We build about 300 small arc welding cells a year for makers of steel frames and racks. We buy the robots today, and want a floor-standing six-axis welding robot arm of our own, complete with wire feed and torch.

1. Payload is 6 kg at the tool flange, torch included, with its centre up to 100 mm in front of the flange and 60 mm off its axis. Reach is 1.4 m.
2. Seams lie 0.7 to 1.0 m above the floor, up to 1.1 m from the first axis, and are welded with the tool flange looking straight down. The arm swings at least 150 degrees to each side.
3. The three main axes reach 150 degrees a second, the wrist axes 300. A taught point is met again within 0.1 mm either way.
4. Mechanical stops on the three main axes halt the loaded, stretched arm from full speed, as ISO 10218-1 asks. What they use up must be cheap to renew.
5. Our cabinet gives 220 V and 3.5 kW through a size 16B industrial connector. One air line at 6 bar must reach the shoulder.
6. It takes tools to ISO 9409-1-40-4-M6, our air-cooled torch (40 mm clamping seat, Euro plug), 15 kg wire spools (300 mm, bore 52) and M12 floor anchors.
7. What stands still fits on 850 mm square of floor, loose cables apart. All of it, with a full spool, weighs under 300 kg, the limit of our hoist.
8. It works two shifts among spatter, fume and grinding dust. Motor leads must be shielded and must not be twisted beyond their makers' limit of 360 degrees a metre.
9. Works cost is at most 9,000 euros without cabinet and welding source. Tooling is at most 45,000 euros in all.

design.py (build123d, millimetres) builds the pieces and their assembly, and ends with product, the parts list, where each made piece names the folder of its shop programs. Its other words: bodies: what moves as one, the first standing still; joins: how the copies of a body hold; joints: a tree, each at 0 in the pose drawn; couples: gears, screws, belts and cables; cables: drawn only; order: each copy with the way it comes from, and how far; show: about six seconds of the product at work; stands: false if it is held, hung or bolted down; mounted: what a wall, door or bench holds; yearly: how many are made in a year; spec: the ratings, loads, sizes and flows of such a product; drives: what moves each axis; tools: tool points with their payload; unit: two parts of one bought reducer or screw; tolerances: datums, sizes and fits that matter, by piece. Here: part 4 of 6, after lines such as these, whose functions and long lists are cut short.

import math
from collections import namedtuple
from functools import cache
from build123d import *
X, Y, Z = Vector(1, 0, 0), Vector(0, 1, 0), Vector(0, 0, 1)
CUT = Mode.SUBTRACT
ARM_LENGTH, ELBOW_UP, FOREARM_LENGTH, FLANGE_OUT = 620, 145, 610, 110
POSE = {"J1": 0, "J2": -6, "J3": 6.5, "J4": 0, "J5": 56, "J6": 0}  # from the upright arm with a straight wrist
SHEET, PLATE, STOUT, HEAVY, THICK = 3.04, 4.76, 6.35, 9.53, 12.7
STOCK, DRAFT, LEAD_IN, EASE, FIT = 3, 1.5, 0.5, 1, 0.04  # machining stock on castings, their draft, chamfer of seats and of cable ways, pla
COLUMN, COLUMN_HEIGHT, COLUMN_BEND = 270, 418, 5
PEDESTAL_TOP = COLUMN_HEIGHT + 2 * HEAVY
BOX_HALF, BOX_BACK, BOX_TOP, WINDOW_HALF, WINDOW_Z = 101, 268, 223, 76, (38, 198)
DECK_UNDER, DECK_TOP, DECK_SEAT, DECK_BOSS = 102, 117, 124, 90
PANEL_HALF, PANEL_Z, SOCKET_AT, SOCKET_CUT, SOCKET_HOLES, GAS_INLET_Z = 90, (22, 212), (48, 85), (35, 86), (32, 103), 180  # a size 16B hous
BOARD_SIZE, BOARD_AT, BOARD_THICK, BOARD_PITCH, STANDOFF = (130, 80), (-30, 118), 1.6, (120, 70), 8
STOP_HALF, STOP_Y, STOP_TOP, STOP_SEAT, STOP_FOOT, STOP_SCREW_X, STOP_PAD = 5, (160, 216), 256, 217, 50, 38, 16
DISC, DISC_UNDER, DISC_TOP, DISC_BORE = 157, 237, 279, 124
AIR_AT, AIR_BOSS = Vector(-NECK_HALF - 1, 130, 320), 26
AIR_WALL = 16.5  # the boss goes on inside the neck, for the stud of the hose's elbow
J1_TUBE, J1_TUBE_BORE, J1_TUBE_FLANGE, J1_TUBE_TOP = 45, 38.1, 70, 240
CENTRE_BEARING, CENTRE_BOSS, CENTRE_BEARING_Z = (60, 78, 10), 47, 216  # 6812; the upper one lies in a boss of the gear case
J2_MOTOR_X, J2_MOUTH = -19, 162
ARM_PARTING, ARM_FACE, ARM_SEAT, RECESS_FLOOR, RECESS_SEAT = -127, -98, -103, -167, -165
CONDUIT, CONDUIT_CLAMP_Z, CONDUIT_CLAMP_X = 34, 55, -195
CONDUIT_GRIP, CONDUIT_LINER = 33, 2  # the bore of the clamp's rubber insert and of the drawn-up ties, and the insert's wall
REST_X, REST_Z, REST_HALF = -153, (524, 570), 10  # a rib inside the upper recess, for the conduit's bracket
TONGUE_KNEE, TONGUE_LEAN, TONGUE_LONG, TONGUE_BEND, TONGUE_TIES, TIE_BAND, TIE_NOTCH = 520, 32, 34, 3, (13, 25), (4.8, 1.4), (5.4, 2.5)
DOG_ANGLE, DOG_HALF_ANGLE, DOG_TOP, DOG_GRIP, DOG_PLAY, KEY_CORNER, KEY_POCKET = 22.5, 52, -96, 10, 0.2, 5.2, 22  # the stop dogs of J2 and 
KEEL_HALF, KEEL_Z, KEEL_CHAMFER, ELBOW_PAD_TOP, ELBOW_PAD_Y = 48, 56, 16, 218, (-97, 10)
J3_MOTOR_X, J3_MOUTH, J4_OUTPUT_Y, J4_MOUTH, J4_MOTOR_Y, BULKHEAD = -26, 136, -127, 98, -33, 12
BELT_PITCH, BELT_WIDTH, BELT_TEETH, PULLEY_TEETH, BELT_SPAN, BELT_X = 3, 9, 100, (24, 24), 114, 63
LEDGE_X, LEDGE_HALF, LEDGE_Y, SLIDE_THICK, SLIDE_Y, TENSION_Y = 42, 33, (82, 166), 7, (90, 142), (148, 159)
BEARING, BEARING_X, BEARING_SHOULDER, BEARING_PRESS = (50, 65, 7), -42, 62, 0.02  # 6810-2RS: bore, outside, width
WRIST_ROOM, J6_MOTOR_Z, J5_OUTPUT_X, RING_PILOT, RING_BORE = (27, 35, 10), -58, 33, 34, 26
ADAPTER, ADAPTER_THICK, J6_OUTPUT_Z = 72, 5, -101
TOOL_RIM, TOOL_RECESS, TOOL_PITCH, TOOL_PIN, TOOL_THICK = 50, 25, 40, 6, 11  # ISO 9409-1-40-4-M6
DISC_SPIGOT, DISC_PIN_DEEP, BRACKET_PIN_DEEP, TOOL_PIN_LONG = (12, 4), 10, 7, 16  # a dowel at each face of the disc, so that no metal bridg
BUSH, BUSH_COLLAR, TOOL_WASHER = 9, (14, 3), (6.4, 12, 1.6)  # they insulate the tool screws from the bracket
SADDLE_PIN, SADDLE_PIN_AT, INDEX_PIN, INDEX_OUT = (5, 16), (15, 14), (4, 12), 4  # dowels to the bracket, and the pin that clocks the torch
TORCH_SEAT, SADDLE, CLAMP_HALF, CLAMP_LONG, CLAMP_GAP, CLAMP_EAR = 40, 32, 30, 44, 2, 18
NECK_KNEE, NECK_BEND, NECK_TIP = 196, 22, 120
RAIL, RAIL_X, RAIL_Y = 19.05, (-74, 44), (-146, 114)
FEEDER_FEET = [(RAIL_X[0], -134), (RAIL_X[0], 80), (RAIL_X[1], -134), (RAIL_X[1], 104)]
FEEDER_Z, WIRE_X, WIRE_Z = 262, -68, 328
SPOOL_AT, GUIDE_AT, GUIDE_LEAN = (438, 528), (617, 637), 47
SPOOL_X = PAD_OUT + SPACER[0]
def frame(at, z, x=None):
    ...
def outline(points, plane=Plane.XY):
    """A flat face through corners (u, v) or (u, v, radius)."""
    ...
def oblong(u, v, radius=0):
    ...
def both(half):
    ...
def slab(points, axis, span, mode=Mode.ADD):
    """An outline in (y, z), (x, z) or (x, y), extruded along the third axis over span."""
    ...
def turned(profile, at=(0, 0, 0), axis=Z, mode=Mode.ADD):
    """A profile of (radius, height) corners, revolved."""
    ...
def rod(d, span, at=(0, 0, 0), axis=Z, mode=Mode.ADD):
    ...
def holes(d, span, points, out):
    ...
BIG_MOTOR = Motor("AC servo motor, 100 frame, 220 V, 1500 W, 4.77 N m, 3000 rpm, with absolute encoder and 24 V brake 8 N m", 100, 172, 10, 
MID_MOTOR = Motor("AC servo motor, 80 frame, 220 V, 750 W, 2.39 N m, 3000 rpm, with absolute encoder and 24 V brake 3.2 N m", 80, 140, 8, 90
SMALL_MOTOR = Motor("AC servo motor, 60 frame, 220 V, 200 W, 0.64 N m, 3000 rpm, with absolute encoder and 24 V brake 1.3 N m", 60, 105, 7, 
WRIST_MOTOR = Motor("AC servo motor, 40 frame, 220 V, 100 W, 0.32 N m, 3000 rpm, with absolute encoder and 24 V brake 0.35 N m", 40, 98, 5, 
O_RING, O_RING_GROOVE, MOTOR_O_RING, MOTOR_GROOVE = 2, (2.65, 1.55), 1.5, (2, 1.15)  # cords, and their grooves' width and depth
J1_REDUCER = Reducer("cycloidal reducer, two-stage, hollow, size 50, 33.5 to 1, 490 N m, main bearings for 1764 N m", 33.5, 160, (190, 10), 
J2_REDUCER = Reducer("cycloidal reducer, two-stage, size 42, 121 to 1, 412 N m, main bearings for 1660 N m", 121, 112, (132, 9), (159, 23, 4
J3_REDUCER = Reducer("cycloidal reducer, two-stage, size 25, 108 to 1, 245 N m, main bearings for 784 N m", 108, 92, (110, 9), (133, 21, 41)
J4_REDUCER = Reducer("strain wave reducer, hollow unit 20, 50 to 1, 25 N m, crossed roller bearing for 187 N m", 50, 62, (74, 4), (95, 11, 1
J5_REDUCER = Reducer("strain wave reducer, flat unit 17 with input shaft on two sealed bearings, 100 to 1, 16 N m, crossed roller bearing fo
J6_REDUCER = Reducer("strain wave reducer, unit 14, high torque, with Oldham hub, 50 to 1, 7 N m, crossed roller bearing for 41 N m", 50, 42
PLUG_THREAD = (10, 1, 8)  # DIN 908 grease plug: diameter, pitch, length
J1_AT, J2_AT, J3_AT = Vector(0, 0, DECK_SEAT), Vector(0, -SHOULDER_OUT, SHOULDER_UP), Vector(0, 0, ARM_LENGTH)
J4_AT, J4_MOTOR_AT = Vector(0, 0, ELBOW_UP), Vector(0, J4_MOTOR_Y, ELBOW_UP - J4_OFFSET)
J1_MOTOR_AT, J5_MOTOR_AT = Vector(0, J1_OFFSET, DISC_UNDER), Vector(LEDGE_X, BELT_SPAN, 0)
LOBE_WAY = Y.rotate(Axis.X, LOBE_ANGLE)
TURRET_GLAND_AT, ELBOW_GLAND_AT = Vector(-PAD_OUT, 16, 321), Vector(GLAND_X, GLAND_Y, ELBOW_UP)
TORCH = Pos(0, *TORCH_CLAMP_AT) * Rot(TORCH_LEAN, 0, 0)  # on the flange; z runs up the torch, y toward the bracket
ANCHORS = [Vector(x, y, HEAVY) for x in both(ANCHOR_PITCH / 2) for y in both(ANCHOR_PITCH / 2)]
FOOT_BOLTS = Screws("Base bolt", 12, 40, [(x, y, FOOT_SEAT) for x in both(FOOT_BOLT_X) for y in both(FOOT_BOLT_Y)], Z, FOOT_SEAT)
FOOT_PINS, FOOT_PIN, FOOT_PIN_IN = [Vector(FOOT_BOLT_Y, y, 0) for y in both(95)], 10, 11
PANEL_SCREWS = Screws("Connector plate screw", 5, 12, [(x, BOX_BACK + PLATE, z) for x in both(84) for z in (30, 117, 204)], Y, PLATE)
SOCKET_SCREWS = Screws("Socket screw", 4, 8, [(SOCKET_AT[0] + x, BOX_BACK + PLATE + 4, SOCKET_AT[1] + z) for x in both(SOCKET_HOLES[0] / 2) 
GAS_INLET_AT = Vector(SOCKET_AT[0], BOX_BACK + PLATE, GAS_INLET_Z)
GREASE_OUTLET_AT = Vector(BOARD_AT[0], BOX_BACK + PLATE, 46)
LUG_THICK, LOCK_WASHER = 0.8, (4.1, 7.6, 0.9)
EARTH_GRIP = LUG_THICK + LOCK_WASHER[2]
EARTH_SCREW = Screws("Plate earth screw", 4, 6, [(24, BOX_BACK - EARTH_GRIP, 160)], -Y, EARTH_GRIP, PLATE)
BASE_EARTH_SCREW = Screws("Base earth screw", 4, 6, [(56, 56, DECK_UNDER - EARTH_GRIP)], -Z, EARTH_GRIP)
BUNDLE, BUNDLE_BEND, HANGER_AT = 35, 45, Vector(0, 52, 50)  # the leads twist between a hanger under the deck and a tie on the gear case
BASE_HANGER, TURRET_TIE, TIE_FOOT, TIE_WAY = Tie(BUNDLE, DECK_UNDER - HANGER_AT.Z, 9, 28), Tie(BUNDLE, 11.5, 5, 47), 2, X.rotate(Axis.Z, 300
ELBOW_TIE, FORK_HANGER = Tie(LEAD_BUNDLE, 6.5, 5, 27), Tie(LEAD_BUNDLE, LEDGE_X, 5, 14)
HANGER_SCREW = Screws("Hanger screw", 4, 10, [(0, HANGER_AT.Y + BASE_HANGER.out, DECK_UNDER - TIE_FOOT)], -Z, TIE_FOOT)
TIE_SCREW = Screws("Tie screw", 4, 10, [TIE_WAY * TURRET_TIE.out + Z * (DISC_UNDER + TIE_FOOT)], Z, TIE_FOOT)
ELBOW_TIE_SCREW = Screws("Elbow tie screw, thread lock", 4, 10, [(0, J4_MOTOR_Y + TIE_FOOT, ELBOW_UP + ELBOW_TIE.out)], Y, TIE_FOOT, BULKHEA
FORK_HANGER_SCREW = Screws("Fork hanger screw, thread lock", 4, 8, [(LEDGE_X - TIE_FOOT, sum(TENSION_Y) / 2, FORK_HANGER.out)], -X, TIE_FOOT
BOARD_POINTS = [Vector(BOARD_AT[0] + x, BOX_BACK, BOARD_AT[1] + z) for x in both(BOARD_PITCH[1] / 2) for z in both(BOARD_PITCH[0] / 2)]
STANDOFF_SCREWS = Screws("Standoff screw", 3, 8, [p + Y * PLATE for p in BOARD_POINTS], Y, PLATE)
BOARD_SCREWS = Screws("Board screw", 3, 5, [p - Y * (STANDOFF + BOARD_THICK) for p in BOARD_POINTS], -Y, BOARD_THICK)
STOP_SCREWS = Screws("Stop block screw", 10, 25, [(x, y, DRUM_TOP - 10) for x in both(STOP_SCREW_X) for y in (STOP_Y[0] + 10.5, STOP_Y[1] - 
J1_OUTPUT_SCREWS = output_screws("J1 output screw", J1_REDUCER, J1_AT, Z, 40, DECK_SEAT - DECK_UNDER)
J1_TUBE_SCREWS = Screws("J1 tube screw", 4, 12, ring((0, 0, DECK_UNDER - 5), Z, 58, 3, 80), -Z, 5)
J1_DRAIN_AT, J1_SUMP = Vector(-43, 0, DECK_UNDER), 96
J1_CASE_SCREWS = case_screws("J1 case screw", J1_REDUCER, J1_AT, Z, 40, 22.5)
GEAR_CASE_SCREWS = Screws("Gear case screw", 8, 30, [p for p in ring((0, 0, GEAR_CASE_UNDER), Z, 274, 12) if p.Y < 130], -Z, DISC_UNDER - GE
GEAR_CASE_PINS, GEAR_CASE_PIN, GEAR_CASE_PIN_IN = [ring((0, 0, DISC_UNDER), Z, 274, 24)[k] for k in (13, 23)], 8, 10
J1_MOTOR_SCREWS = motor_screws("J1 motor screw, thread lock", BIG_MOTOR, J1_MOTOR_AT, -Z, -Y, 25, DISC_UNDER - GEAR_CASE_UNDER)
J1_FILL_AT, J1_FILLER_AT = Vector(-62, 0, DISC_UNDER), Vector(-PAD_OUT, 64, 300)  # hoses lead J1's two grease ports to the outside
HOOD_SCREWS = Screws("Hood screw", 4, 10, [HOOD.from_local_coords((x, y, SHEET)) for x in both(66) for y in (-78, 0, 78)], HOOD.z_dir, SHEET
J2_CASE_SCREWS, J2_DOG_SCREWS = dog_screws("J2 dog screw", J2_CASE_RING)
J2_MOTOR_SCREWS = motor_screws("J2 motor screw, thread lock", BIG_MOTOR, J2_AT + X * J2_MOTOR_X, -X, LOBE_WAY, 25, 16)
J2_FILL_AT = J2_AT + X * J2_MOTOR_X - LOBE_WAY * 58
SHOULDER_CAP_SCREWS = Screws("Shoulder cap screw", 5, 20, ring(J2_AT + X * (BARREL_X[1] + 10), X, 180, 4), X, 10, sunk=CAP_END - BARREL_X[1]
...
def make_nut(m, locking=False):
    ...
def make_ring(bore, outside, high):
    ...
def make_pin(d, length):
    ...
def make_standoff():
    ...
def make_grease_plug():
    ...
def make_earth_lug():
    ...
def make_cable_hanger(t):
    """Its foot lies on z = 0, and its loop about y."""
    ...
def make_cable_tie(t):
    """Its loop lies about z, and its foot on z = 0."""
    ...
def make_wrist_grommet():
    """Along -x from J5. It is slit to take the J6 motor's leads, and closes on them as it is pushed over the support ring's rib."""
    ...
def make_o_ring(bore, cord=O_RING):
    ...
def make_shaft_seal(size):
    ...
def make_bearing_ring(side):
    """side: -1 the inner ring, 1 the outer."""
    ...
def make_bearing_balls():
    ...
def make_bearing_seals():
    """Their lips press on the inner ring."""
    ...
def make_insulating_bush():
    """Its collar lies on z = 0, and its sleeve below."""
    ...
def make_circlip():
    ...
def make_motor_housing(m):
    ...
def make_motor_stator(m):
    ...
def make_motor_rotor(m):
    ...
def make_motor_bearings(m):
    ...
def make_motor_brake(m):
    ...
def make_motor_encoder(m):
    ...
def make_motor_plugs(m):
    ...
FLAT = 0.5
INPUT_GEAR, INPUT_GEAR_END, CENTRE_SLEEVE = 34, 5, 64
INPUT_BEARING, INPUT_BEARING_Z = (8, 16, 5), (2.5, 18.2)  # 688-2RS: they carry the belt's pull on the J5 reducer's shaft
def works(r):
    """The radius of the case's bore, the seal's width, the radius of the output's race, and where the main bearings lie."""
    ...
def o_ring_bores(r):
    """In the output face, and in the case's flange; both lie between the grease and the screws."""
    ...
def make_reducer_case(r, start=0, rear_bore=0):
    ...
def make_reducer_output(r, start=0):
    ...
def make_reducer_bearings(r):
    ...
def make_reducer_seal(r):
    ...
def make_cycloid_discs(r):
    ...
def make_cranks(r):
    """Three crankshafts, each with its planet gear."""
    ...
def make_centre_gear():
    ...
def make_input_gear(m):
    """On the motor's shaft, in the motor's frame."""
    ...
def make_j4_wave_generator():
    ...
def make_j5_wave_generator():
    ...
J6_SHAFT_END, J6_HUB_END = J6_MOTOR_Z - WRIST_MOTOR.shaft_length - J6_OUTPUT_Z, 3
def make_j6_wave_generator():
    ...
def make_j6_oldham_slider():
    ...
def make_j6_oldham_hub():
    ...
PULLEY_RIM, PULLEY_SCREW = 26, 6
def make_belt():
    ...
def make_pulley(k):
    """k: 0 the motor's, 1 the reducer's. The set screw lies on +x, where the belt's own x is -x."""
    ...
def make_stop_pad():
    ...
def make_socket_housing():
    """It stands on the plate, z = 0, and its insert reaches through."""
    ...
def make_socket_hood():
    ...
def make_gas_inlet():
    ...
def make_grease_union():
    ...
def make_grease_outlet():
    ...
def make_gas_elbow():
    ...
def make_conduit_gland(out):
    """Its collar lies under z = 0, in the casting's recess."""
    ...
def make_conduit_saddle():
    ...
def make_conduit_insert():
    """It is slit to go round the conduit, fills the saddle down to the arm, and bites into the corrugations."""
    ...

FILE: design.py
@cache
def make_conduit_tie():
    """In the tongue's frame: round the conduit, and through the tongue's notches."""
    (wide, thick), r, half = TIE_BAND, CONDUIT_GRIP / 2, REST_HALF - TIE_NOTCH[1]

    def loop(out):
        with BuildSketch() as shape:
            with Locations((-r, 0)):
                Circle(r + out)
            add(outline(oblong((-r, SHEET + out), both(half + out), out)))
        return shape.face()
    with BuildPart() as tie:
        extrude(loop(thick), amount=wide / 2, both=True)
        extrude(loop(0), amount=wide, both=True, mode=CUT)
        block((-r - 3, -r + 3), (r + thick / 2, r + thick + 3), both(wide / 2 + 1), 1)  # head
    return tie.part


GAS_BODY, GAS_OUT, GAS_FOOT, GAS_MOUTH, GAS_KNOB = 17, 10.5, 22, 36, (18, 14)  # it lies against the neck, so that the lower arm passes it while crushing its buffers


def make_gas_fitting():
    """A banjo that swivels on its stud, which goes into the boss under z = 0; a tool's hose plugs into its upper end, along x."""
    r = GAS_BODY / 2
    with BuildPart() as fitting:
        rod(PLUG_THREAD[0], (-PLUG_THREAD[2], 0))
        rod(GAS_BODY - 1, (0, GAS_OUT + r + 1))
        turned([(0, -GAS_FOOT), (r, -GAS_FOOT, 2), (r, GAS_MOUTH - 14), (r - 1.5, GAS_MOUTH - 14), (r - 1.5, GAS_MOUTH - 11), (r, GAS_MOUTH - 11), (r, GAS_MOUTH, 1), (3, GAS_MOUTH), (3, 12), (0, 12)], Z * GAS_OUT, X)
        rod(4, (-PLUG_THREAD[2], GAS_OUT + 2), mode=CUT)
        rod(4, (0, 12), Z * GAS_OUT, X, CUT)
    return fitting.part


def make_gas_valve():
    """The stud's hexagon, and the needle's knob on it."""
    foot, (knob, high) = GAS_OUT + GAS_BODY / 2 + 1, GAS_KNOB
    with BuildPart() as valve:
        hexagon(14, (foot, foot + 5))
        turned([(0, foot + 5), (knob / 2, foot + 5), (knob / 2, foot + high, 1.5), (0, foot + high)])
    return valve.part


# ---------------------------------------------------------------- Wire feeder, in the elbow's frame

FEEDER_X, FEEDER_Y, FEEDER_TOP, FEEDER_SEAM, FEEDER_FLOOR = (-28, 52), (-140, 120), 448, 386, FEEDER_Z + 6
DRIVE_X, DRIVE_Y, DRIVE_TOP, DOOR_X = -76, (-108, 92), 385, -95
ROLL, ROLL_Y, KNOB_Y, KNOB_TOP = 36, (-42, 26), (-88, 66), 420
EURO_END, TORCH_PLUG_END, TERMINAL_X, TERMINAL_Z, TERMINAL_OUT = -150, -270, 32, (310, 283), 34
CASE_SCREW_X, CASE_SCREW_Z, DOOR_RIB_Y, DOOR_HINGE_Y = (-16, 12), (284, 312), (-52, -8, 36), (-64, 48)
CASE_SCREW_HEAD = [(0, 0), (4, 0), (4, 2.5, 1.5), (0, 2.5)]
RAIL_TOP, FEEDER_STUD, EURO_THREAD = ELBOW_PAD_TOP + STOUT + RAIL, 35, 33


def make_feeder_case():
    with BuildPart() as case:
        block(FEEDER_X, FEEDER_Y, (FEEDER_FLOOR, FEEDER_TOP - 2), 3)
        block((FEEDER_X[0] + 2, FEEDER_X[1] - 2), (FEEDER_Y[0] + 2, FEEDER_Y[1] - 2), (FEEDER_FLOOR, FEEDER_TOP), 1, CUT)
        block((RAIL_X[0] - 11, RAIL_X[1] + 11), (FEEDER_Y[0] - 5, FEEDER_Y[1]), (FEEDER_Z, FEEDER_FLOOR), 4)
        for x, z in ((CASE_SCREW_X[0], CASE_SCREW_Z[0]), *[(CASE_SCREW_X[1], z) for z in CASE_SCREW_Z]):  # heads of the screws that hold its valve and its ports
            turned(CASE_SCREW_HEAD, (x, FEEDER_Y[0], z), -Y)
        turned(CASE_SCREW_HEAD, (FEEDER_X[0], FEEDER_Y[0] + 9, FEEDER_SEAM - 11), -X)  # it holds a tab of the lid
    return case.part


def make_feeder_lid():
    """A hood, whose sides come down to the top of the drive."""
    (left, right), top = FEEDER_X, FEEDER_TOP
    with BuildPart() as lid:
        slab([(left - 1, FEEDER_SEAM), (left - 1, top, 3), (right + 1, top, 3), (right + 1, FEEDER_SEAM), (right, FEEDER_SEAM), (right, top - 2), (left, top - 2), (left, FEEDER_SEAM)], Y, FEEDER_Y)
    return lid.part


def make_feeder_motor():
    """Printed-armature gear motor."""
    with BuildPart() as motor:
        turned([(0, 0), (56, 0), (56, 30, 6), (24, 30), (24, 62, 4), (0, 62)], (FEEDER_X[0] + 2, sum(ROLL_Y) / 2, WIRE_Z + 14), X)
    return motor.part


def make_feeder_drive():
    with BuildPart() as drive:
        slab(oblong(DRIVE_Y, (FEEDER_FLOOR, DRIVE_TOP), 6), X, (WIRE_X + 8, FEEDER_X[0]))
        for span in ((DRIVE_Y[0], DRIVE_Y[0] + 34), (DRIVE_Y[1] - 38, DRIVE_Y[1])):  # posts of the wire's guides and the pressure screws
            slab(oblong(span, (WIRE_Z - 22, DRIVE_TOP), 6), X, (DRIVE_X - 4, WIRE_X + 8))
        for y in KNOB_Y:
            turned([(0, DRIVE_TOP), (6, DRIVE_TOP), (6, DRIVE_TOP + 5), (10, DRIVE_TOP + 5), (10, KNOB_TOP, 3), (0, KNOB_TOP)], (WIRE_X, y, 0))
        turned([(0, 0), (20, 0), (20, 30), (17, 60), (0, 60)], (WIRE_X, DRIVE_Y[1], WIRE_Z), Y)  # inlet
    return drive.part


def make_feeder_rolls():
    with BuildPart() as rolls:
        for y in ROLL_Y:
            for z in both(ROLL / 2 + 0.3):
                turned([(0, -8), (ROLL / 2, -8), (ROLL / 2, 6), (8, 6), (8, 16, 2), (0, 16)], (WIRE_X, y, WIRE_Z + z), -X)
    return rolls.part


def make_feeder_arms():
    with BuildPart() as arms:
        for y, way in zip(ROLL_Y, both(1)):
            slab([(y + way * 27, WIRE_Z + ROLL + 2, 2), (y + way * 27, DRIVE_TOP - 2, 4), (y - way * 14, DRIVE_TOP - 6, 4), (y - way * 20, WIRE_Z + ROLL + 2, 2)], X, (DRIVE_X - 8, WIRE_X + 8))
    return arms.part


def make_feeder_door():
    def shape(inset):
        (front, back), low, top = (DRIVE_Y[0] + 2 + inset, DRIVE_Y[1] - 2 - inset), FEEDER_FLOOR + 3 + inset, DRIVE_TOP + 2 - inset
        return [(front, top, 8), (back, top, 8), (back, WIRE_Z - 14, 6), (back - 22, WIRE_Z - 28, 6), (back - 26, low, 8), (front + 26, low, 8), (front + 22, WIRE_Z - 28, 6), (front, WIRE_Z - 14, 6)]
    with BuildPart() as door:
        slab(shape(0), X, (DOOR_X, DRIVE_X - 4))
        slab(shape(2), X, (DOOR_X + 2, DRIVE_X - 4), CUT)
        for y in DOOR_RIB_Y:
            block((DOOR_X - 1.5, DOOR_X), (y - 1, y + 1), (FEEDER_FLOOR + 9, WIRE_Z - 20))
        for y in DOOR_HINGE_Y:
            rod(7, (y - 10, y + 10), (DRIVE_X - 9, 0, DRIVE_TOP + 4), Y)
    return door.part


def make_euro_socket():
    with BuildPart() as socket:
        turned([(0, 0), (17, 0), (17, 14), (12, 14), (12, 24), (19, 24), (19, DRIVE_Y[0] - EURO_END), (EURO_THREAD / 2, DRIVE_Y[0] - EURO_END), (EURO_THREAD / 2, DRIVE_Y[0] - EURO_END + 9), (0, DRIVE_Y[0] - EURO_END + 9)], (WIRE_X, DRIVE_Y[0], WIRE_Z), -Y)
        block((WIRE_X - 8, WIRE_X + 8), (DRIVE_Y[0] - 23, DRIVE_Y[0] - 15), (WIRE_Z - 42, WIRE_Z), 2)  # lug of the welding lead
    return socket.part


def make_torch_plug():
    long = EURO_END - TORCH_PLUG_END
    with BuildPart() as plug:
        turned([(0, 0), (23, 0), (23, 10), (22, 11), (22, 15), (23, 16), (23, 26), (20.5, 28), (20.5, long - 6), (19, long), (0, long)], (WIRE_X, EURO_END, WIRE_Z), -Y)
        rod(EURO_THREAD, (0, 10), (WIRE_X, EURO_END, WIRE_Z), -Y, CUT)
    return plug.part


def make_feeder_terminal():
    with BuildPart() as terminal:
        turned([(4, 8), (4, TERMINAL_OUT), (10, TERMINAL_OUT), (10, 16), (7.5, 16), (7.5, 6), (12, 6), (12, 0), (0, 0), (0, 8)])
    return terminal.part


def make_feeder_foot():
    with BuildPart() as foot:
        turned([(0, -FEEDER_STUD), (3, -FEEDER_STUD), (3, 0), (9.5, 0), (9.5, FEEDER_Z - RAIL_TOP), (0, FEEDER_Z - RAIL_TOP)])
    return foot.part


# ---------------------------------------------------------------- Torch, in its own frame

TORCH_TOP, TORCH_BAND, BELLOWS, NECK, NOZZLE = 58, (47, 52), (30, 118), 18, 21
KNEE = Pos(0, 0, -NECK_KNEE) * Rot(NECK_BEND, 0, 0)
NECK_RADIUS, INSULATOR = 110, (36, 58)


def make_torch_body():
    """The collision sensor, whose seat is clamped."""
    r, half = TORCH_SEAT / 2, CLAMP_LONG / 2 + 0.5
    with BuildPart() as body:
        turned([(0, -BELLOWS[0]), (r + 8, -BELLOWS[0]), (r + 8, -half), (r, -half), (r, half), (r + 3, half), (r + 3, 28), (r - 4, 28), (r - 4, 45), (r, 45), (r, TORCH_TOP), (0, TORCH_TOP)])
        rod(INDEX_PIN[0] + FIT, (r - INDEX_OUT - 1, r), axis=Y, mode=CUT)  # for the saddle's pin
    return body.part


def make_torch_nut():
    with BuildPart() as nut:
        hexagon(TORCH_SEAT, (28, 45))
        rod(TORCH_SEAT - 8, (28, 45), mode=CUT)
    return nut.part


def make_torch_band():
    """It clamps the end of the cable's sleeve."""
    r = TORCH_SEAT / 2
    with BuildPart() as band:
        rod(TORCH_SEAT + 3, TORCH_BAND)
        block(both(4), (-r - 5, 0), TORCH_BAND, 1)
        rod(TORCH_SEAT, TORCH_BAND, mode=CUT)
    return band.part


def make_torch_bellows():
    top, end = BELLOWS
    folds = [corner for k in range(4) for corner in ((27 - 2.2 * k, -top - 24 - 11 * k, 2), (22.5 - 2.2 * k, -top - 29.5 - 11 * k, 1.5))]
    with BuildPart() as bellows:
        turned([(NECK / 2, -top), (29, -top), (29, -top - 17, 3), (25, -top - 20), *folds, (18.5, -top - 68, 2), (18.5, -end, 3), (NECK / 2, -end)])
    return bellows.part


def make_torch_neck():
    with BuildPart() as neck:
        with BuildLine() as path:
            FilletPolyline((0, 0, -BELLOWS[0]), KNEE.position, (KNEE * Pos(0, 0, -INSULATOR[0])).position, radius=NECK_RADIUS)
        with BuildSketch(Plane.XY.offset(-BELLOWS[0])):
            Circle(NECK / 2)
            Circle(2.5, mode=CUT)
        sweep(path=path.wire())
    return neck.part


def make_torch_insulator():
    with BuildPart() as insulator:
        turned([(2.5, -INSULATOR[0]), (NOZZLE / 2 - 1, -INSULATOR[0]), (NOZZLE / 2, -INSULATOR[0] - 2), (NOZZLE / 2, -INSULATOR[1]), (NOZZLE / 2 - 1.5, -INSULATOR[1]), (NOZZLE / 2 - 1.5, -INSULATOR[1] - 14), (2.5, -INSULATOR[1] - 14)])
    return insulator.part


def make_torch_nozzle():
    r = NOZZLE / 2
    with BuildPart() as nozzle:
        turned([(r - 1.5, -INSULATOR[1]), (r, -INSULATOR[1]), (r, 18 - NECK_TIP), (r - 1.5, -NECK_TIP), (r - 3, -NECK_TIP), (r - 1.5, 18 - NECK_TIP)])
    return nozzle.part


def make_contact_tip():
    with BuildPart() as tip:
        turned([(0.7, -INSULATOR[1] - 14), (5.5, -INSULATOR[1] - 14), (5.5, 32 - NECK_TIP), (4, 30 - NECK_TIP), (4, 8 - NECK_TIP), (2.2, 1 - NECK_TIP), (0.7, 1 - NECK_TIP)])
    return tip.part


# ---------------------------------------------------------------- Spool, along z from the bracket's outer face

SPOOL, SPOOL_BORE, SPOOL_Z, SPOOL_COVER, SPOOL_COVER_END, AXLE = 300, 52, (10, 110), 316, 120, 24
WIRE_OFF, WINDOW_ANGLE, WINDOW_WIDE, WINDOW_SPAN = -39, -4, 100, (22, 96)  # where the wire leaves a full spool, and its way out of the cover
AXLE_THREAD, DRIVE_PIN_AT = 24, X.rotate(Axis.Z, 30) * 44.5  # the hub's pin takes the spool along, as in ISO 544


def make_spool_axle():
    with BuildPart() as axle:
        turned([(0, AXLE_THREAD), (AXLE_SCREW.m / 2, AXLE_THREAD), (AXLE_SCREW.m / 2, 0), (22, 0), (22, 6), (AXLE / 2, 6), (AXLE / 2, SPOOL_Z[1] + 2), (18, SPOOL_Z[1] + 2), (18, SPOOL_Z[1] + 7), (0, SPOOL_Z[1] + 7)])
    return axle.part


def make_spool_hub():
    with BuildPart() as hub:
        turned([(AXLE / 2 + 0.05, 6), (50, 6), (50, SPOOL_Z[0]), (SPOOL_BORE / 2, SPOOL_Z[0]), (SPOOL_BORE / 2, SPOOL_Z[1] + 2), (AXLE / 2 + 0.05, SPOOL_Z[1] + 2)])
        rod(9, (SPOOL_Z[0], SPOOL_Z[0] + 12), DRIVE_PIN_AT)
    return hub.part


def make_spool_hub_nut():
    """Holds the spool on the hub."""
    end = SPOOL_Z[1]
    with BuildPart() as nut:
        turned([(SPOOL_BORE / 2, end), (38, end), (38, end + 6, 2), (20, end + 6), (20, end + 2.5), (SPOOL_BORE / 2, end + 2.5)])
    return nut.part


def make_spool():
    low, high = SPOOL_Z
    with BuildPart() as spool:
        turned([(SPOOL_BORE / 2, low), (SPOOL / 2, low), (SPOOL / 2, low + 5), (105, low + 5), (105, high - 5), (SPOOL / 2, high - 5), (SPOOL / 2, high), (SPOOL_BORE / 2, high)])
        turned(oblong((SPOOL_BORE / 2 + 4, 101), (low + 5, high)), mode=CUT)
        rod(10, (low, low + 5), DRIVE_PIN_AT, mode=CUT)
        for turn in range(0, 360, 60):
            way = X.rotate(Axis.Z, turn)
            slab([((way * r + Z.cross(way) * side).X, (way * r + Z.cross(way) * side).Y) for r, side in ((28, -1.5), (103, -1.5), (103, 1.5), (28, 1.5))], Z, (low + 5, high))
    return spool.part


def make_spool_wire():
    with BuildPart() as wire:
        turned(oblong((105, SPOOL / 2 - 8), (SPOOL_Z[0] + 5, SPOOL_Z[1] - 5)))
    return wire.part


def make_spool_cover():
    r = SPOOL_COVER / 2
    with BuildPart() as cover:
        turned([(22, 0), (r, 0, 10), (r, SPOOL_COVER_END - 14), (22, SPOOL_COVER_END - 14)])
        turned([(22, 2.5), (r - 2.5, 2.5, 7.5), (r - 2.5, SPOOL_COVER_END), (22, SPOOL_COVER_END)], mode=CUT)
        out = X.rotate(Axis.Z, WINDOW_ANGLE)
        extrude(outline(oblong(both(WINDOW_WIDE / 2), WINDOW_SPAN, 12), Plane(out * (r - 20), x_dir=Z.cross(out), z_dir=out)), amount=25, dir=out, mode=CUT)
    return cover.part


def make_spool_lid():
    r, rim = SPOOL_COVER / 2, SPOOL_COVER_END - 14
    with BuildPart() as lid:
        turned([(0, SPOOL_COVER_END), (r + 2.5, SPOOL_COVER_END, 10), (r + 2.5, rim - 8), (r, rim - 8), (r, SPOOL_COVER_END - 2.5, 7.5), (0, SPOOL_COVER_END - 2.5)])
    return lid.part


# The holder stands on the bracket with x = 0. Its socket lies along z, before the middle of the winding and on the tangent along which the wire leaves.
GUIDE_SOCKET, GUIDE_INLET, GUIDE_SLEEVE, GUIDE_END = Vector(sum(SPOOL_Z) / 2, 68, 60), -24, 96, 266
GUIDE_HEAD, GUIDE_FOOT = oblong(both(12), both(-GUIDE_INLET), 2), 12


def make_guide_holder():
    at = GUIDE_SOCKET
    with BuildPart() as holder:
        slab(GUIDE_HEAD, X, (0, GUIDE_FOOT))
        loft([outline(GUIDE_HEAD, across(GUIDE_FOOT)), outline(GUIDE_HEAD, across(at.X - 10, at))])
        extrude(outline(GUIDE_HEAD, across(at.X - 10, at)), amount=20, dir=X)
        turned([(0, GUIDE_SLEEVE), (14, GUIDE_SLEEVE), (14, GUIDE_SLEEVE + 30), (11, GUIDE_SLEEVE + 36), (7, GUIDE_END), (0, GUIDE_END)], at)
        rod(14, (-GUIDE_INLET, GUIDE_SLEEVE), at)
        extrude(outline([(11, GUIDE_SLEEVE), (11, GUIDE_SLEEVE + 14), (126, 78, 8), (122, 52, 8), (30, 76)], across(at.X - 10, at)), amount=12, dir=X)  # lever of the wire's brake
        holes(6, (0, GUIDE_FOOT), [(0, 0, z) for z in both(14)], X)
        turned([(0, GUIDE_INLET), (8, GUIDE_INLET), (1.5, GUIDE_INLET + 24, 130), (1.5, GUIDE_END), (0, GUIDE_END)], at, mode=CUT)  # bell mouth
    return holder.part


def make_guide_sleeve():
    with BuildPart() as sleeve:
        turned(oblong((7, 10), (-GUIDE_INLET, GUIDE_SLEEVE)), GUIDE_SOCKET)
    return sleeve.part


def make_guide_knob():
    with BuildPart() as knob:
        turned([(0, 0), (6, 0), (6, 4), (11, 4), (11, 14, 3), (0, 14)], GUIDE_SOCKET + (-10, 110, 68), -X)
    return knob.part


# ---------------------------------------------------------------- Where the links and the drives stand

BASE = Pos(0, 0, PEDESTAL_TOP)
TURRET = BASE * Rot(0, 0, POSE["J1"])
ARM = TURRET * Pos(J2_AT) * Rot(POSE["J2"], 0, 0)
ELBOW = ARM * Pos(J3_AT) * Rot(POSE["J3"], 0, 0)
FOREARM = ELBOW * Pos(J4_AT) * Rot(0, POSE["J4"], 0)
FORK = FOREARM * Pos(0, -FOREARM_LENGTH, 0)
WRIST = FORK * Rot(POSE["J5"] - 90, 0, 0)
FLANGE = WRIST * Pos(0, 0, -FLANGE_OUT) * Rot(0, 0, POSE["J6"])
GUN = FLANGE * TORCH

J1_MOTOR, J2_MOTOR = TURRET * frame(J1_MOTOR_AT, -Z, -Y), TURRET * frame(J2_AT + X * J2_MOTOR_X, -X, LOBE_WAY)
J3_MOTOR, J4_MOTOR = ELBOW * frame(X * J3_MOTOR_X, -X, Z), ELBOW * frame(J4_MOTOR_AT, -Y, Z)
J5_MOTOR, J6_MOTOR = FORK * frame(J5_MOTOR_AT, X, Y), WRIST * frame(Z * J6_MOTOR_Z, -Z, Y)
J1_CASE, J1_OUTPUT = TURRET * frame(J1_AT, Z, X), BASE * frame(J1_AT, Z, X)
J2_CASE, J2_OUTPUT = TURRET * frame(J2_AT + X * ARM_SEAT, X, Y), ARM * frame(X * ARM_SEAT, X, Y)
J3_CASE, J3_OUTPUT = ELBOW * frame(X * ARM_SEAT, X, Y), ARM * frame(J3_AT + X * ARM_SEAT, X, Y)
J4_CASE, J4_OUTPUT = ELBOW * frame(J4_AT + Y * J4_OUTPUT_Y, Y, X), FOREARM * frame(Y * J4_OUTPUT_Y, Y, X)
J5_CASE, J5_OUTPUT = FORK * frame(X * J5_OUTPUT_X, X, Y), WRIST * frame(X * J5_OUTPUT_X, X, Y)
J6_CASE, J6_OUTPUT = WRIST * frame(Z * J6_OUTPUT_Z, Z, X), FLANGE * Pos(0, 0, FLANGE_OUT + J6_OUTPUT_Z)
J4_INPUT_PLACE = ELBOW * frame(J4_AT + Y * J4_OUTPUT_Y, Y, Z)
PULLEYS = [FORK * frame((BELT_X, y, 0), X, Y) for y in (BELT_SPAN, 0)]
J5_BEARING = FORK * frame(X * BEARING_X, -X, Y)
BOARD, SOCKET = BASE * frame((BOARD_AT[0], BOX_BACK - STANDOFF, BOARD_AT[1]), -Y, Z), BASE * frame((SOCKET_AT[0], BOX_BACK + PLATE, SOCKET_AT[1]), Y, Z)
GLANDS = [TURRET * frame(TURRET_GLAND_AT, -X, Y), ELBOW * frame(ELBOW_GLAND_AT, -X, Y + Z)]
GAS, GAS_INSIDE = TURRET * frame(AIR_AT, -X, Z), TURRET * frame(AIR_AT + X * AIR_WALL, X, -Y)
GREASE_ELBOW, GREASE_UNIONS = TURRET * frame(J1_FILLER_AT + X * FILLER_WALL, X, -Y), [BASE * frame(J1_DRAIN_AT, -Z), TURRET * frame(J1_FILL_AT, Z)]
EARTHS = [BASE * frame(EARTH_SCREW.mouths[0], -Y, X), BASE * frame(BASE_EARTH_SCREW.mouths[0], -Z, Y), ELBOW * frame(EARTH_STUD.mouths[0], -Y, X)]
REEL, GUIDE = TURRET * frame((SPOOL_X + THICK, *SPOOL_AT), X, Y), TURRET * frame((SPOOL_X + THICK, *GUIDE_AT), GUIDE_WAY, X)
GREASE_PLUGS = [TURRET * frame(J1_FILLER_AT, -X), TURRET * frame(J2_FILL_AT, X), *[ARM * frame(p, -X) for p in ARM_PLUGS], ELBOW * frame(J3_FILL_AT, X), *[ELBOW * frame(p, Y) for p in J4_PORTS]]
GLAND_OUT, SET_SCREW, END_SCREW = (34, 21), 5, 16


def o_rings(r, case, output):
    bores, sink = o_ring_bores(r), O_RING_GROOVE[1] / 2
    return [output * Pos(0, 0, sink) * make_o_ring(bores[0]), case * Pos(0, 0, r.flange[2] - sink) * make_o_ring(bores[1])]


def motor_o_ring(place, m):
    return place * Pos(0, 0, MOTOR_GROOVE[1] / 2) * make_o_ring(m.pilot, MOTOR_O_RING)


def pinion_screw(motor, p):
    return motor * frame((keyway_depth(p.motor) - 0.3 + SET_SCREW, 0, p.gap + p.screw[1]), X) * make_screw("ISO4026", p.screw[0], SET_SCREW)


def pulley_screw(k):
    return PULLEYS[k] * frame((WRIST_MOTOR.shaft / 2 - 0.005 - FLAT + PULLEY_SCREW, 0, 0), X) * make_screw("ISO4026", 3, PULLEY_SCREW)


if __name__ == "__main__":
    assembly = Compound(children=[
        make_floor_plate(),  # Floor plate-1
        *[Pos(p.X, p.Y, 0) * make_pin(12, ANCHOR_UP) for p in ANCHORS],  # Floor anchor
        *[Pos(p) * make_ring(*ANCHOR_WASHER) for p in ANCHORS],  # Anchor washer
        *[Pos(p + Z * ANCHOR_WASHER[2]) * make_nut(12) for p in ANCHORS],  # Anchor nut
        *[Pos(0, 0, HEAVY) * Rot(0, 0, turn) * make_column_half() for turn in (0, 180)],  # Column half
        *[Rot(0, 0, turn) * Pos(COLUMN / 2, HEAVY / 2, HEAVY) * Rot(90, 0, 0) * make_gusset() for turn in range(0, 360, 90)],  # Gusset
        BASE * make_top_plate(),  # Top plate-1
        BASE * make_base(),  # Base-1
        *[BASE * Pos(p + Z * (FOOT_PIN_IN - 20)) * make_pin(FOOT_PIN, 20) for p in FOOT_PINS],  # Base dowel
        *[BASE * frame(p - Z * HEAVY, -Z) * make_nut(12, True) for p in FOOT_BOLTS.mouths],  # Base nut
        BASE * make_connector_plate(),  # Connector plate-1
        SOCKET * make_socket_housing(),  # Base socket-1
        SOCKET * make_socket_hood(),  # Base plug-1
        BASE * frame(GAS_INLET_AT, Y) * make_gas_inlet(),  # Gas inlet-1
        BASE * frame(GREASE_OUTLET_AT, Y) * make_grease_outlet(),  # Grease outlet-1
        *[place * make_grease_union() for place in GREASE_UNIONS],  # Grease union
        GREASE_ELBOW * make_gas_elbow(),  # Grease elbow-1
        *[place * make_earth_lug() for place in EARTHS],  # Earth lug
        *[place * Pos(0, 0, LUG_THICK) * make_ring(*LOCK_WASHER) for place in EARTHS],  # Earth lock washer
        *EARTH_SCREW.copies(BASE),  # Plate earth screw
        *BASE_EARTH_SCREW.copies(BASE),  # Base earth screw
        *EARTH_STUD.copies(ELBOW),  # Elbow earth stud
        EARTHS[2] * Pos(0, 0, EARTH_GRIP) * make_nut(EARTH_STUD.m),  # Earth nut-1
        BASE * frame((0, HANGER_AT.Y, DECK_UNDER), -Z, Y) * make_cable_hanger(BASE_HANGER),  # Cable hanger-1
        *HANGER_SCREW.copies(BASE),  # Hanger screw
        TURRET * frame(Z * DISC_UNDER, Z, TIE_WAY) * make_cable_tie(TURRET_TIE),  # Cable tie-1
        *TIE_SCREW.copies(TURRET),  # Tie screw
        *[BASE * frame(p, -Y) * make_standoff() for p in BOARD_POINTS],  # Standoff
        BOARD * make_encoder_board(),  # Encoder board-1
        BASE * make_stop_block(),  # Stop block-1
        *[BASE * Pos(x, 0, 0) * make_stop_pad() for x in (STOP_HALF, -STOP_HALF - STOP_PAD)],  # Stop buffer
        BASE * make_j1_cable_tube(),  # J1 cable tube-1
        BASE * Pos(0, 0, sum(J1_TUBE_GROOVE) / 2) * make_o_ring(J1_TUBE - 2 * O_RING),  # J1 tube O-ring-1
        *[place * make_grease_plug() for place in GREASE_PLUGS],  # Grease plug
        *FOOT_BOLTS.copies(BASE),  # Base bolt
        *PANEL_SCREWS.copies(BASE),  # Connector plate screw

        *SOCKET_SCREWS.copies(BASE),  # Socket screw
        *STANDOFF_SCREWS.copies(BASE),  # Standoff screw
        *BOARD_SCREWS.copies(BASE),  # Board screw
        *STOP_SCREWS.copies(BASE),  # Stop block screw
        *J1_OUTPUT_SCREWS.copies(BASE),  # J1 output screw
        *J1_TUBE_SCREWS.copies(BASE),  # J1 tube screw
        J1_CASE * make_reducer_case(J1_REDUCER, 22.5),  # J1 reducer case-1
        J1_CASE * make_reducer_bearings(J1_REDUCER),  # J1 main bearing-1
        J1_CASE * make_reducer_seal(J1_REDUCER),  # J1 output seal-1
        J1_OUTPUT * make_reducer_output(J1_REDUCER),  # J1 reducer output-1
        J1_OUTPUT * make_cycloid_discs(J1_REDUCER),  # J1 cycloid discs-1
        J1_OUTPUT * make_cranks(J1_REDUCER),  # J1 crankshafts-1
        o_rings(J1_REDUCER, J1_CASE, J1_OUTPUT)[0],  # J1 output O-ring-1
        o_rings(J1_REDUCER, J1_CASE, J1_OUTPUT)[1],  # J1 case O-ring-1
        J1_OUTPUT * Pos(0, 0, works(J1_REDUCER).rear[1] - CENTRE_BEARING[2]) * make_ring(*CENTRE_BEARING),  # J1 centre bearing-1
        TURRET * Pos(0, 0, CENTRE_BEARING_Z) * make_ring(*CENTRE_BEARING),  # J1 centre bearing-2
        J1_CASE * Rot(0, 0, -90) * make_centre_gear(),  # J1 centre gear-1
        TURRET * make_j1_gear_case(),  # J1 gear case-1
        TURRET * frame(Z * DISC_UNDER, -Z) * Pos(0, 0, LEAD_IN) * make_shaft_seal(J1_SEAL),  # J1 tube seal-1
        *[TURRET * Pos(p - Z * GEAR_CASE_PIN_IN) * make_pin(GEAR_CASE_PIN, 20) for p in GEAR_CASE_PINS],  # Gear case dowel
        TURRET * make_turret(),  # Turret-1
        *[place * make_motor_housing(BIG_MOTOR) for place in (J1_MOTOR, J2_MOTOR)],  # Main motor housing
        *[place * make_motor_stator(BIG_MOTOR) for place in (J1_MOTOR, J2_MOTOR)],  # Main motor stator
        *[place * make_motor_rotor(BIG_MOTOR) for place in (J1_MOTOR, J2_MOTOR)],  # Main motor rotor
        *[place * make_motor_bearings(BIG_MOTOR) for place in (J1_MOTOR, J2_MOTOR)],  # Main motor bearings
        *[place * make_motor_brake(BIG_MOTOR) for place in (J1_MOTOR, J2_MOTOR)],  # Main motor brake
        *[place * make_motor_encoder(BIG_MOTOR) for place in (J1_MOTOR, J2_MOTOR)],  # Main motor encoder
        *[place * make_motor_plugs(BIG_MOTOR) for place in (J1_MOTOR, J2_MOTOR)],  # Main motor plugs
        *[motor_o_ring(place, BIG_MOTOR) for place in (J1_MOTOR, J2_MOTOR)],  # Main motor O-ring
        J1_MOTOR * Pos(0, 0, J1_DRIVER.gap) * make_j1_pinion(),  # J1 pinion-1
        pinion_screw(J1_MOTOR, J1_DRIVER),  # J1 pinion screw, thread lock-1
        TURRET * make_hood_cover(),  # Hood cover-1
        TURRET * make_shoulder_cap(),  # Shoulder cap-1
        GAS * make_gas_fitting(),  # Gas fitting-1
        GAS_INSIDE * make_gas_elbow(),  # Gas elbow-1
        GAS * make_gas_valve(),  # Gas valve-1
        *[place * make_gland_ring() for place in GLANDS],  # Gland ring
        GLANDS[0] * make_conduit_gland(GLAND_OUT[0]),  # Turret gland-1
        GLANDS[1] * make_conduit_gland(GLAND_OUT[1]),  # Elbow gland-1
        *J1_CASE_SCREWS.copies(TURRET),  # J1 case screw
        *GEAR_CASE_SCREWS.copies(TURRET),  # Gear case screw
        *J1_MOTOR_SCREWS.copies(TURRET),  # J1 motor screw, thread lock
        *HOOD_SCREWS.copies(TURRET),  # Hood screw
        *J2_CASE_SCREWS.copies(TURRET),  # J2 case screw
        TURRET * Pos(J2_AT) * Rot(DOG_ANGLE, 0, 0) * make_j2_stop_dog(),  # J2 stop dog-1
        *J2_DOG_SCREWS.copies(TURRET),  # J2 dog screw
        *J2_MOTOR_SCREWS.copies(TURRET),  # J2 motor screw, thread lock
        *SHOULDER_CAP_SCREWS.copies(TURRET),  # Shoulder cap screw
        *TURRET_GLAND_SCREWS.copies(TURRET),  # Turret gland screw
        *SPOOL_SCREWS.copies(TURRET),  # Spool bracket screw, thread lock
        *GUIDE_SCREWS.copies(TURRET),  # Guide holder screw, thread lock
        J2_CASE * make_reducer_case(J2_REDUCER),  # J2 reducer case-1
        J2_CASE * make_reducer_bearings(J2_REDUCER),  # J2 main bearing-1
        J2_CASE * make_reducer_seal(J2_REDUCER),  # J2 output seal-1
        J2_OUTPUT * make_reducer_output(J2_REDUCER),  # J2 reducer output-1
        J2_OUTPUT * make_cycloid_discs(J2_REDUCER),  # J2 cycloid discs-1
        J2_OUTPUT * make_cranks(J2_REDUCER),  # J2 crankshafts-1
        o_rings(J2_REDUCER, J2_CASE, J2_OUTPUT)[0],  # J2 output O-ring-1
        o_rings(J2_REDUCER, J2_CASE, J2_OUTPUT)[1],  # J2 case O-ring-1
        J2_MOTOR * make_input_gear(BIG_MOTOR),  # J2 input gear-1
        *[place * Pos(0, 0, m.shaft_length + INPUT_GEAR_END) * make_screw("ISO4762", m.centre, END_SCREW) for place, m in ((J2_MOTOR, BIG_MOTOR), (J3_MOTOR, MID_MOTOR))],  # Input gear screw, thread lock
        ARM * make_lower_arm(),  # Lower arm-1
        *[ARM * place * make_j2_crush_tube() for place in crush_places(ARM_HEADS[0])],  # J2 crush tube
        *[ARM * place * Pos(0, 0, pad_seat(J2_DOG)) * make_j2_dog_buffer() for place in crush_places(ARM_HEADS[0])],  # J2 dog buffer
        *[ARM * place * make_j3_crush_tube() for place in crush_places(ARM_HEADS[1])],  # J3 crush tube
        *[ARM * place * Pos(0, 0, pad_seat(J3_DOG)) * make_j3_dog_buffer() for place in crush_places(ARM_HEADS[1])],  # J3 dog buffer
        ARM * frame(ARM_PLUGS[0], -X, Y) * make_j2_clamp_ring(),  # J2 clamp ring-1
        ARM * frame(ARM_PLUGS[1], -X, Y) * make_j3_clamp_ring(),  # J3 clamp ring-1
        ARM * Pos(0, 0, CONDUIT_CLAMP_Z) * make_conduit_saddle(),  # Conduit clamp-1
        ARM * Pos(0, 0, CONDUIT_CLAMP_Z) * make_conduit_insert(),  # Conduit insert-1
        ARM * make_conduit_bracket(),  # Conduit bracket-1
        *[ARM * TONGUE * Pos(0, 0, -down) * make_conduit_tie() for down in TONGUE_TIES],  # Conduit tie
        *BRACKET_SCREWS.copies(ARM),  # Conduit bracket screw, thread lock
        *J2_OUTPUT_SCREWS.copies(ARM),  # J2 output screw
        *J3_OUTPUT_SCREWS.copies(ARM),  # J3 output screw
        *CONDUIT_SCREWS.copies(ARM),  # Conduit clamp screw
        J3_CASE * make_reducer_case(J3_REDUCER),  # J3 reducer case-1
        J3_CASE * make_reducer_bearings(J3_REDUCER),  # J3 main bearing-1
        J3_CASE * make_reducer_seal(J3_REDUCER),  # J3 output seal-1
        J3_OUTPUT * make_reducer_output(J3_REDUCER),  # J3 reducer output-1
        J3_OUTPUT * make_cycloid_discs(J3_REDUCER),  # J3 cycloid discs-1
        J3_OUTPUT * make_cranks(J3_REDUCER),  # J3 crankshafts-1
        o_rings(J3_REDUCER, J3_CASE, J3_OUTPUT)[0],  # J3 output O-ring-1
        o_rings(J3_REDUCER, J3_CASE, J3_OUTPUT)[1],  # J3 case O-ring-1
        J3_MOTOR * make_input_gear(MID_MOTOR),  # J3 input gear-1
        ELBOW * make_elbow_housing(),  # Elbow housing-1
        J3_MOTOR * make_motor_housing(MID_MOTOR),  # J3 motor housing-1
        J3_MOTOR * make_motor_stator(MID_MOTOR),  # J3 motor stator-1
        J3_MOTOR * make_motor_rotor(MID_MOTOR),  # J3 motor rotor-1
        J3_MOTOR * make_motor_bearings(MID_MOTOR),  # J3 motor bearings-1
        J3_MOTOR * make_motor_brake(MID_MOTOR),  # J3 motor brake-1
        J3_MOTOR * make_motor_encoder(MID_MOTOR),  # J3 motor encoder-1
        J3_MOTOR * make_motor_plugs(MID_MOTOR),  # J3 motor plugs-1
        motor_o_ring(J3_MOTOR, MID_MOTOR),  # J3 motor O-ring-1
        ELBOW * make_elbow_cap(),  # Elbow cap-1
        ELBOW * make_elbow_cover(),  # Elbow cover-1
        ELBOW * frame(J4_AT + Y * J4_MOTOR_Y, Y, Z) * make_cable_tie(ELBOW_TIE),  # Elbow tie-1
        *ELBOW_TIE_SCREW.copies(ELBOW),  # Elbow tie screw, thread lock
        J4_MOTOR * make_motor_housing(SMALL_MOTOR),  # J4 motor housing-1
        J4_MOTOR * make_motor_stator(SMALL_MOTOR),  # J4 motor stator-1
        J4_MOTOR * make_motor_rotor(SMALL_MOTOR),  # J4 motor rotor-1
        J4_MOTOR * make_motor_bearings(SMALL_MOTOR),  # J4 motor bearings-1
        J4_MOTOR * make_motor_brake(SMALL_MOTOR),  # J4 motor brake-1
        J4_MOTOR * make_motor_encoder(SMALL_MOTOR),  # J4 motor encoder-1
        J4_MOTOR * make_motor_plugs(SMALL_MOTOR),  # J4 motor plugs-1
        motor_o_ring(J4_MOTOR, SMALL_MOTOR),  # J4 motor O-ring-1
        J4_MOTOR * Pos(0, 0, J4_DRIVER.gap) * make_j4_pinion(),  # J4 pinion-1
        pinion_screw(J4_MOTOR, J4_DRIVER),  # J4 pinion screw, thread lock-1
        ELBOW * frame(J4_SEAL_AT + Y * (J4_SEAL[2] + LEAD_IN), -Y) * make_shaft_seal(J4_SEAL),  # J4 liner seal-1
        J4_CASE * make_reducer_case(J4_REDUCER, 0, J4_INPUT + 0.2),  # J4 reducer case-1
        J4_CASE * make_reducer_bearings(J4_REDUCER),  # J4 main bearing-1
        J4_CASE * make_reducer_seal(J4_REDUCER),  # J4 output seal-1
        J4_OUTPUT * make_reducer_output(J4_REDUCER),  # J4 reducer output-1
        o_rings(J4_REDUCER, J4_CASE, J4_OUTPUT)[0],  # J4 output O-ring-1
        o_rings(J4_REDUCER, J4_CASE, J4_OUTPUT)[1],  # J4 case O-ring-1
        J4_INPUT_PLACE * make_j4_wave_generator(),  # J4 wave generator-1
        J4_INPUT_PLACE * Pos(0, 0, J4_INPUT_END) * make_j4_gear(),  # J4 gear-1
        *J3_CASE_SCREWS.copies(ELBOW),  # J3 case screw
        ELBOW * Rot(DOG_ANGLE, 0, 0) * make_j3_stop_dog(),  # J3 stop dog-1
        *J3_DOG_SCREWS.copies(ELBOW),  # J3 dog screw
        *J3_MOTOR_SCREWS.copies(ELBOW),  # J3 motor screw, thread lock
        *ELBOW_CAP_SCREWS.copies(ELBOW),  # Elbow cap screw
        *J4_CASE_SCREWS.copies(ELBOW),  # J4 case screw
        *J4_MOTOR_SCREWS.copies(ELBOW),  # J4 motor screw, thread lock
        *J4_GEAR_SCREWS.copies(ELBOW),  # J4 gear screw, thread lock
        *ELBOW_COVER_SCREWS.copies(ELBOW),  # Elbow cover screw
        *ELBOW_GLAND_SCREWS.copies(ELBOW),  # Elbow gland screw
        *FEEDER_PLATE_SCREWS.copies(ELBOW),  # Feeder plate screw, thread lock
        *RAIL_SCREWS.copies(ELBOW),  # Feeder rail screw, thread lock
        FOREARM * make_forearm_hub(),  # Forearm hub-1
        FOREARM * make_j4_liner(),  # J4 liner-1
        FOREARM * make_forearm_tube(),  # Forearm tube-1
        *J4_OUTPUT_SCREWS.copies(FOREARM),  # J4 output screw, thread lock
        *TUBE_FLANGE_SCREWS.copies(FOREARM),  # Forearm flange screw
        FORK * make_wrist_fork(),  # Wrist fork-1
        *[screws.copies(FORK)[0] for screws in FORK_SCREWS],  # Fork screw, thread lock
        *[FORK * Rot(0, turn, 0) * make_fork_cover() for turn in (0, 180)],  # Fork cover
        FORK * make_j5_motor_plate(),  # J5 motor plate-1
        FORK * make_tension_block(),  # Tension block-1
        FORK * frame((LEDGE_X, sum(TENSION_Y) / 2, 0), -X, Z) * make_cable_hanger(FORK_HANGER),  # Fork hanger-1
        *FORK_HANGER_SCREW.copies(FORK),  # Fork hanger screw, thread lock
        *[place * make_motor_housing(WRIST_MOTOR) for place in (J5_MOTOR, J6_MOTOR)],  # Wrist motor housing
        *[place * make_motor_stator(WRIST_MOTOR) for place in (J5_MOTOR, J6_MOTOR)],  # Wrist motor stator
        *[place * make_motor_rotor(WRIST_MOTOR) for place in (J5_MOTOR, J6_MOTOR)],  # Wrist motor rotor
        *[place * make_motor_bearings(WRIST_MOTOR) for place in (J5_MOTOR, J6_MOTOR)],  # Wrist motor bearings
        *[place * make_motor_brake(WRIST_MOTOR) for place in (J5_MOTOR, J6_MOTOR)],  # Wrist motor brake
        *[place * make_motor_encoder(WRIST_MOTOR) for place in (J5_MOTOR, J6_MOTOR)],  # Wrist motor encoder
        *[place * make_motor_plugs(WRIST_MOTOR) for place in (J5_MOTOR, J6_MOTOR)],  # Wrist motor plugs
        PULLEYS[0] * make_pulley(0),  # Motor pulley-1
        pulley_screw(0),  # Motor pulley screw, thread lock-1
        PULLEYS[1] * make_pulley(1),  # Reducer pulley-1
        pulley_screw(1),  # Reducer pulley screw, thread lock-1
        PULLEYS[0] * Rot(0, 0, 180) * make_belt(),  # J5 belt-1
        J5_CASE * make_reducer_case(J5_REDUCER, 22.5, INPUT_BEARING[1]),  # J5 reducer case-1
        J5_CASE * make_reducer_bearings(J5_REDUCER),  # J5 main bearing-1
        J5_CASE * make_reducer_seal(J5_REDUCER),  # J5 output seal-1
        J5_OUTPUT * make_reducer_output(J5_REDUCER),  # J5 reducer output-1
        o_rings(J5_REDUCER, J5_CASE, J5_OUTPUT)[0],  # J5 output O-ring-1
        *[J5_CASE * Pos(0, 0, z) * make_ring(*INPUT_BEARING) for z in INPUT_BEARING_Z],  # J5 input bearing
        J5_CASE * make_j5_wave_generator(),  # J5 wave generator-1
        J5_BEARING * make_bearing_ring(1),  # J5 bearing outer ring-1
        J5_BEARING * make_bearing_balls(),  # J5 bearing balls-1
        J5_BEARING * make_bearing_seals(),  # J5 bearing seals-1
        J5_BEARING * make_bearing_ring(-1),  # J5 bearing inner ring-1
        *J5_CASE_SCREWS.copies(FORK),  # J5 case screw
        *COVER_SCREWS[0].copies(FORK),  # Belt cover screw
        *COVER_SCREWS[1].copies(FORK),  # Cable cover screw
        *J5_MOTOR_SCREWS.copies(FORK),  # J5 motor screw, thread lock
        *SLIDE_SCREWS.copies(FORK),  # J5 plate screw, thread lock
        *TENSION_BLOCK_SCREWS.copies(FORK),  # Tension block screw
        *TENSION_SCREW.copies(FORK),  # Tension screw, thread lock
        WRIST * make_wrist_body(),  # Wrist body-1
        WRIST * make_wrist_cap(),  # Wrist cap-1
        WRIST * make_support_ring(),  # Support ring-1
        WRIST * make_wrist_grommet(),  # Wrist grommet-1
        WRIST * frame(-X * RING_GROOVE[1], -X, Y) * make_circlip(),  # Circlip-1
        WRIST * make_j6_adapter(),  # J6 adapter-1
        WRIST * frame(Z * (ADAPTER_FLOOR + J6_SEAL[2]), -Z) * make_shaft_seal(J6_SEAL),  # J6 shaft seal-1
        J6_CASE * make_reducer_case(J6_REDUCER, 22.5),  # J6 reducer case-1
        J6_CASE * make_reducer_bearings(J6_REDUCER),  # J6 main bearing-1
        J6_CASE * make_reducer_seal(J6_REDUCER),  # J6 output seal-1
        J6_OUTPUT * make_reducer_output(J6_REDUCER, 22.5),  # J6 reducer output-1
        o_rings(J6_REDUCER, J6_CASE, J6_OUTPUT)[0],  # J6 output O-ring-1
        o_rings(J6_REDUCER, J6_CASE, J6_OUTPUT)[1],  # J6 case O-ring-1
        J6_CASE * Rot(0, 0, 90) * make_j6_wave_generator(),  # J6 wave generator-1
        J6_CASE * Rot(0, 0, 90) * make_j6_oldham_slider(),  # J6 Oldham slider-1
        J6_CASE * Rot(0, 0, 90) * make_j6_oldham_hub(),  # J6 Oldham hub-1
        J6_MOTOR * Pos(0, 0, WRIST_MOTOR.shaft_length + J6_HUB_END) * make_screw("ISO4762", WRIST_MOTOR.centre, 8),  # Wave generator screw, thread lock-1
        *J5_OUTPUT_SCREWS.copies(WRIST),  # J5 output screw, thread lock
        *RING_SCREWS.copies(WRIST),  # Support ring screw
        *J6_MOTOR_SCREWS.copies(WRIST),  # J6 motor screw, thread lock
        *J6_CASE_SCREWS.copies(WRIST),  # J6 case screw
        *WRIST_CAP_SCREWS.copies(WRIST),  # Wrist cap screw
        FLANGE * make_tool_flange(),  # Tool flange-1

        *[FLANGE * Pos(p) * make_pin(TOOL_PIN, TOOL_PIN_LONG) for p in (TOOL_PIN_AT - Z * (DISC_PIN_DEEP - 1), BRACKET_PIN_AT - Z * BRACKET_PIN_DEEP)],  # Tool dowel
        FLANGE * make_torch_disc(),  # Torch disc-1
        FLANGE * make_torch_bracket(),  # Torch bracket-1
        *[FLANGE * frame(p, -Z) * make_insulating_bush() for p in BUSH_SEATS],  # Insulating bush
        *[FLANGE * Pos(p) * make_ring(*TOOL_WASHER) for p in TOOL_SCREWS.points],  # Tool washer
        *J6_OUTPUT_SCREWS.copies(FLANGE),  # J6 output screw, thread lock
        *TOOL_SCREWS.copies(FLANGE),  # Tool screw
        GUN * make_torch_saddle(),  # Torch saddle-1
        *[GUN * frame(p - Y * SADDLE_PIN[1] / 2, Y) * make_pin(*SADDLE_PIN) for p in SADDLE_PINS],  # Saddle dowel
        GUN * frame(Y * (TORCH_SEAT / 2 - INDEX_OUT), Y) * make_pin(*INDEX_PIN),  # Index pin-1
        GUN * make_torch_clamp(),  # Torch clamp-1
        *SADDLE_SCREWS.copies(GUN),  # Saddle screw, thread lock
        *CLAMP_SCREWS.copies(GUN),  # Torch clamp screw, thread lock
        GUN * make_torch_body(),  # Torch body-1
        GUN * make_torch_nut(),  # Torch nut-1
        GUN * make_torch_band(),  # Torch band-1
        GUN * make_torch_bellows(),  # Torch bellows-1
        GUN * make_torch_neck(),  # Torch neck-1
        GUN * KNEE * make_torch_insulator(),  # Torch insulator-1
        GUN * KNEE * make_torch_nozzle(),  # Torch nozzle-1
        GUN * KNEE * make_contact_tip(),  # Contact tip-1
        ELBOW * make_feeder_plate(),  # Feeder plate-1
        *[ELBOW * Pos(x, 0, RAIL_TOP - RAIL / 2) * make_feeder_rail() for x in RAIL_X],  # Feeder rail
        *[ELBOW * Pos(x, y, RAIL_TOP) * make_feeder_foot() for x, y in FEEDER_FEET],  # Feeder foot
        *[ELBOW * frame((x, y, ELBOW_PAD_TOP), -Z) * make_nut(6, True) for x, y in FEEDER_FEET],  # Feeder nut
        ELBOW * make_feeder_case(),  # Feeder case-1
        ELBOW * make_feeder_lid(),  # Feeder lid-1
        ELBOW * make_feeder_motor(),  # Feeder motor-1
        ELBOW * make_feeder_drive(),  # Feeder drive-1
        ELBOW * make_feeder_rolls(),  # Feeder rolls-1
        ELBOW * make_feeder_arms(),  # Feeder arms-1
        ELBOW * make_feeder_door(),  # Feeder door-1
        ELBOW * make_euro_socket(),  # Euro socket-1
        ELBOW * make_torch_plug(),  # Torch plug-1
        ELBOW * frame((TERMINAL_X, FEEDER_Y[0], TERMINAL_Z[0]), -Y) * make_feeder_terminal(),  # Water outlet-1
        ELBOW * frame((TERMINAL_X, FEEDER_Y[0], TERMINAL_Z[1]), -Y) * make_feeder_terminal(),  # Water return-1
        TURRET * make_spool_spacer(),  # Spool spacer-1
        TURRET * make_spool_bracket(),  # Spool bracket-1
        REEL * make_spool_axle(),  # Spool axle-1
        REEL * make_spool_hub(),  # Spool hub-1
        REEL * make_spool_hub_nut(),  # Spool hub nut-1
        REEL * make_spool_cover(),  # Spool cover-1
        REEL * make_spool_lid(),  # Spool lid-1
        *AXLE_SCREW.copies(TURRET),  # Spool axle screw, thread lock
        REEL * make_spool(),  # Spool-1
        REEL * make_spool_wire(),  # Welding wire-1
        GUIDE * make_guide_holder(),  # Guide holder-1
        GUIDE * make_guide_sleeve(),  # Guide sleeve-1
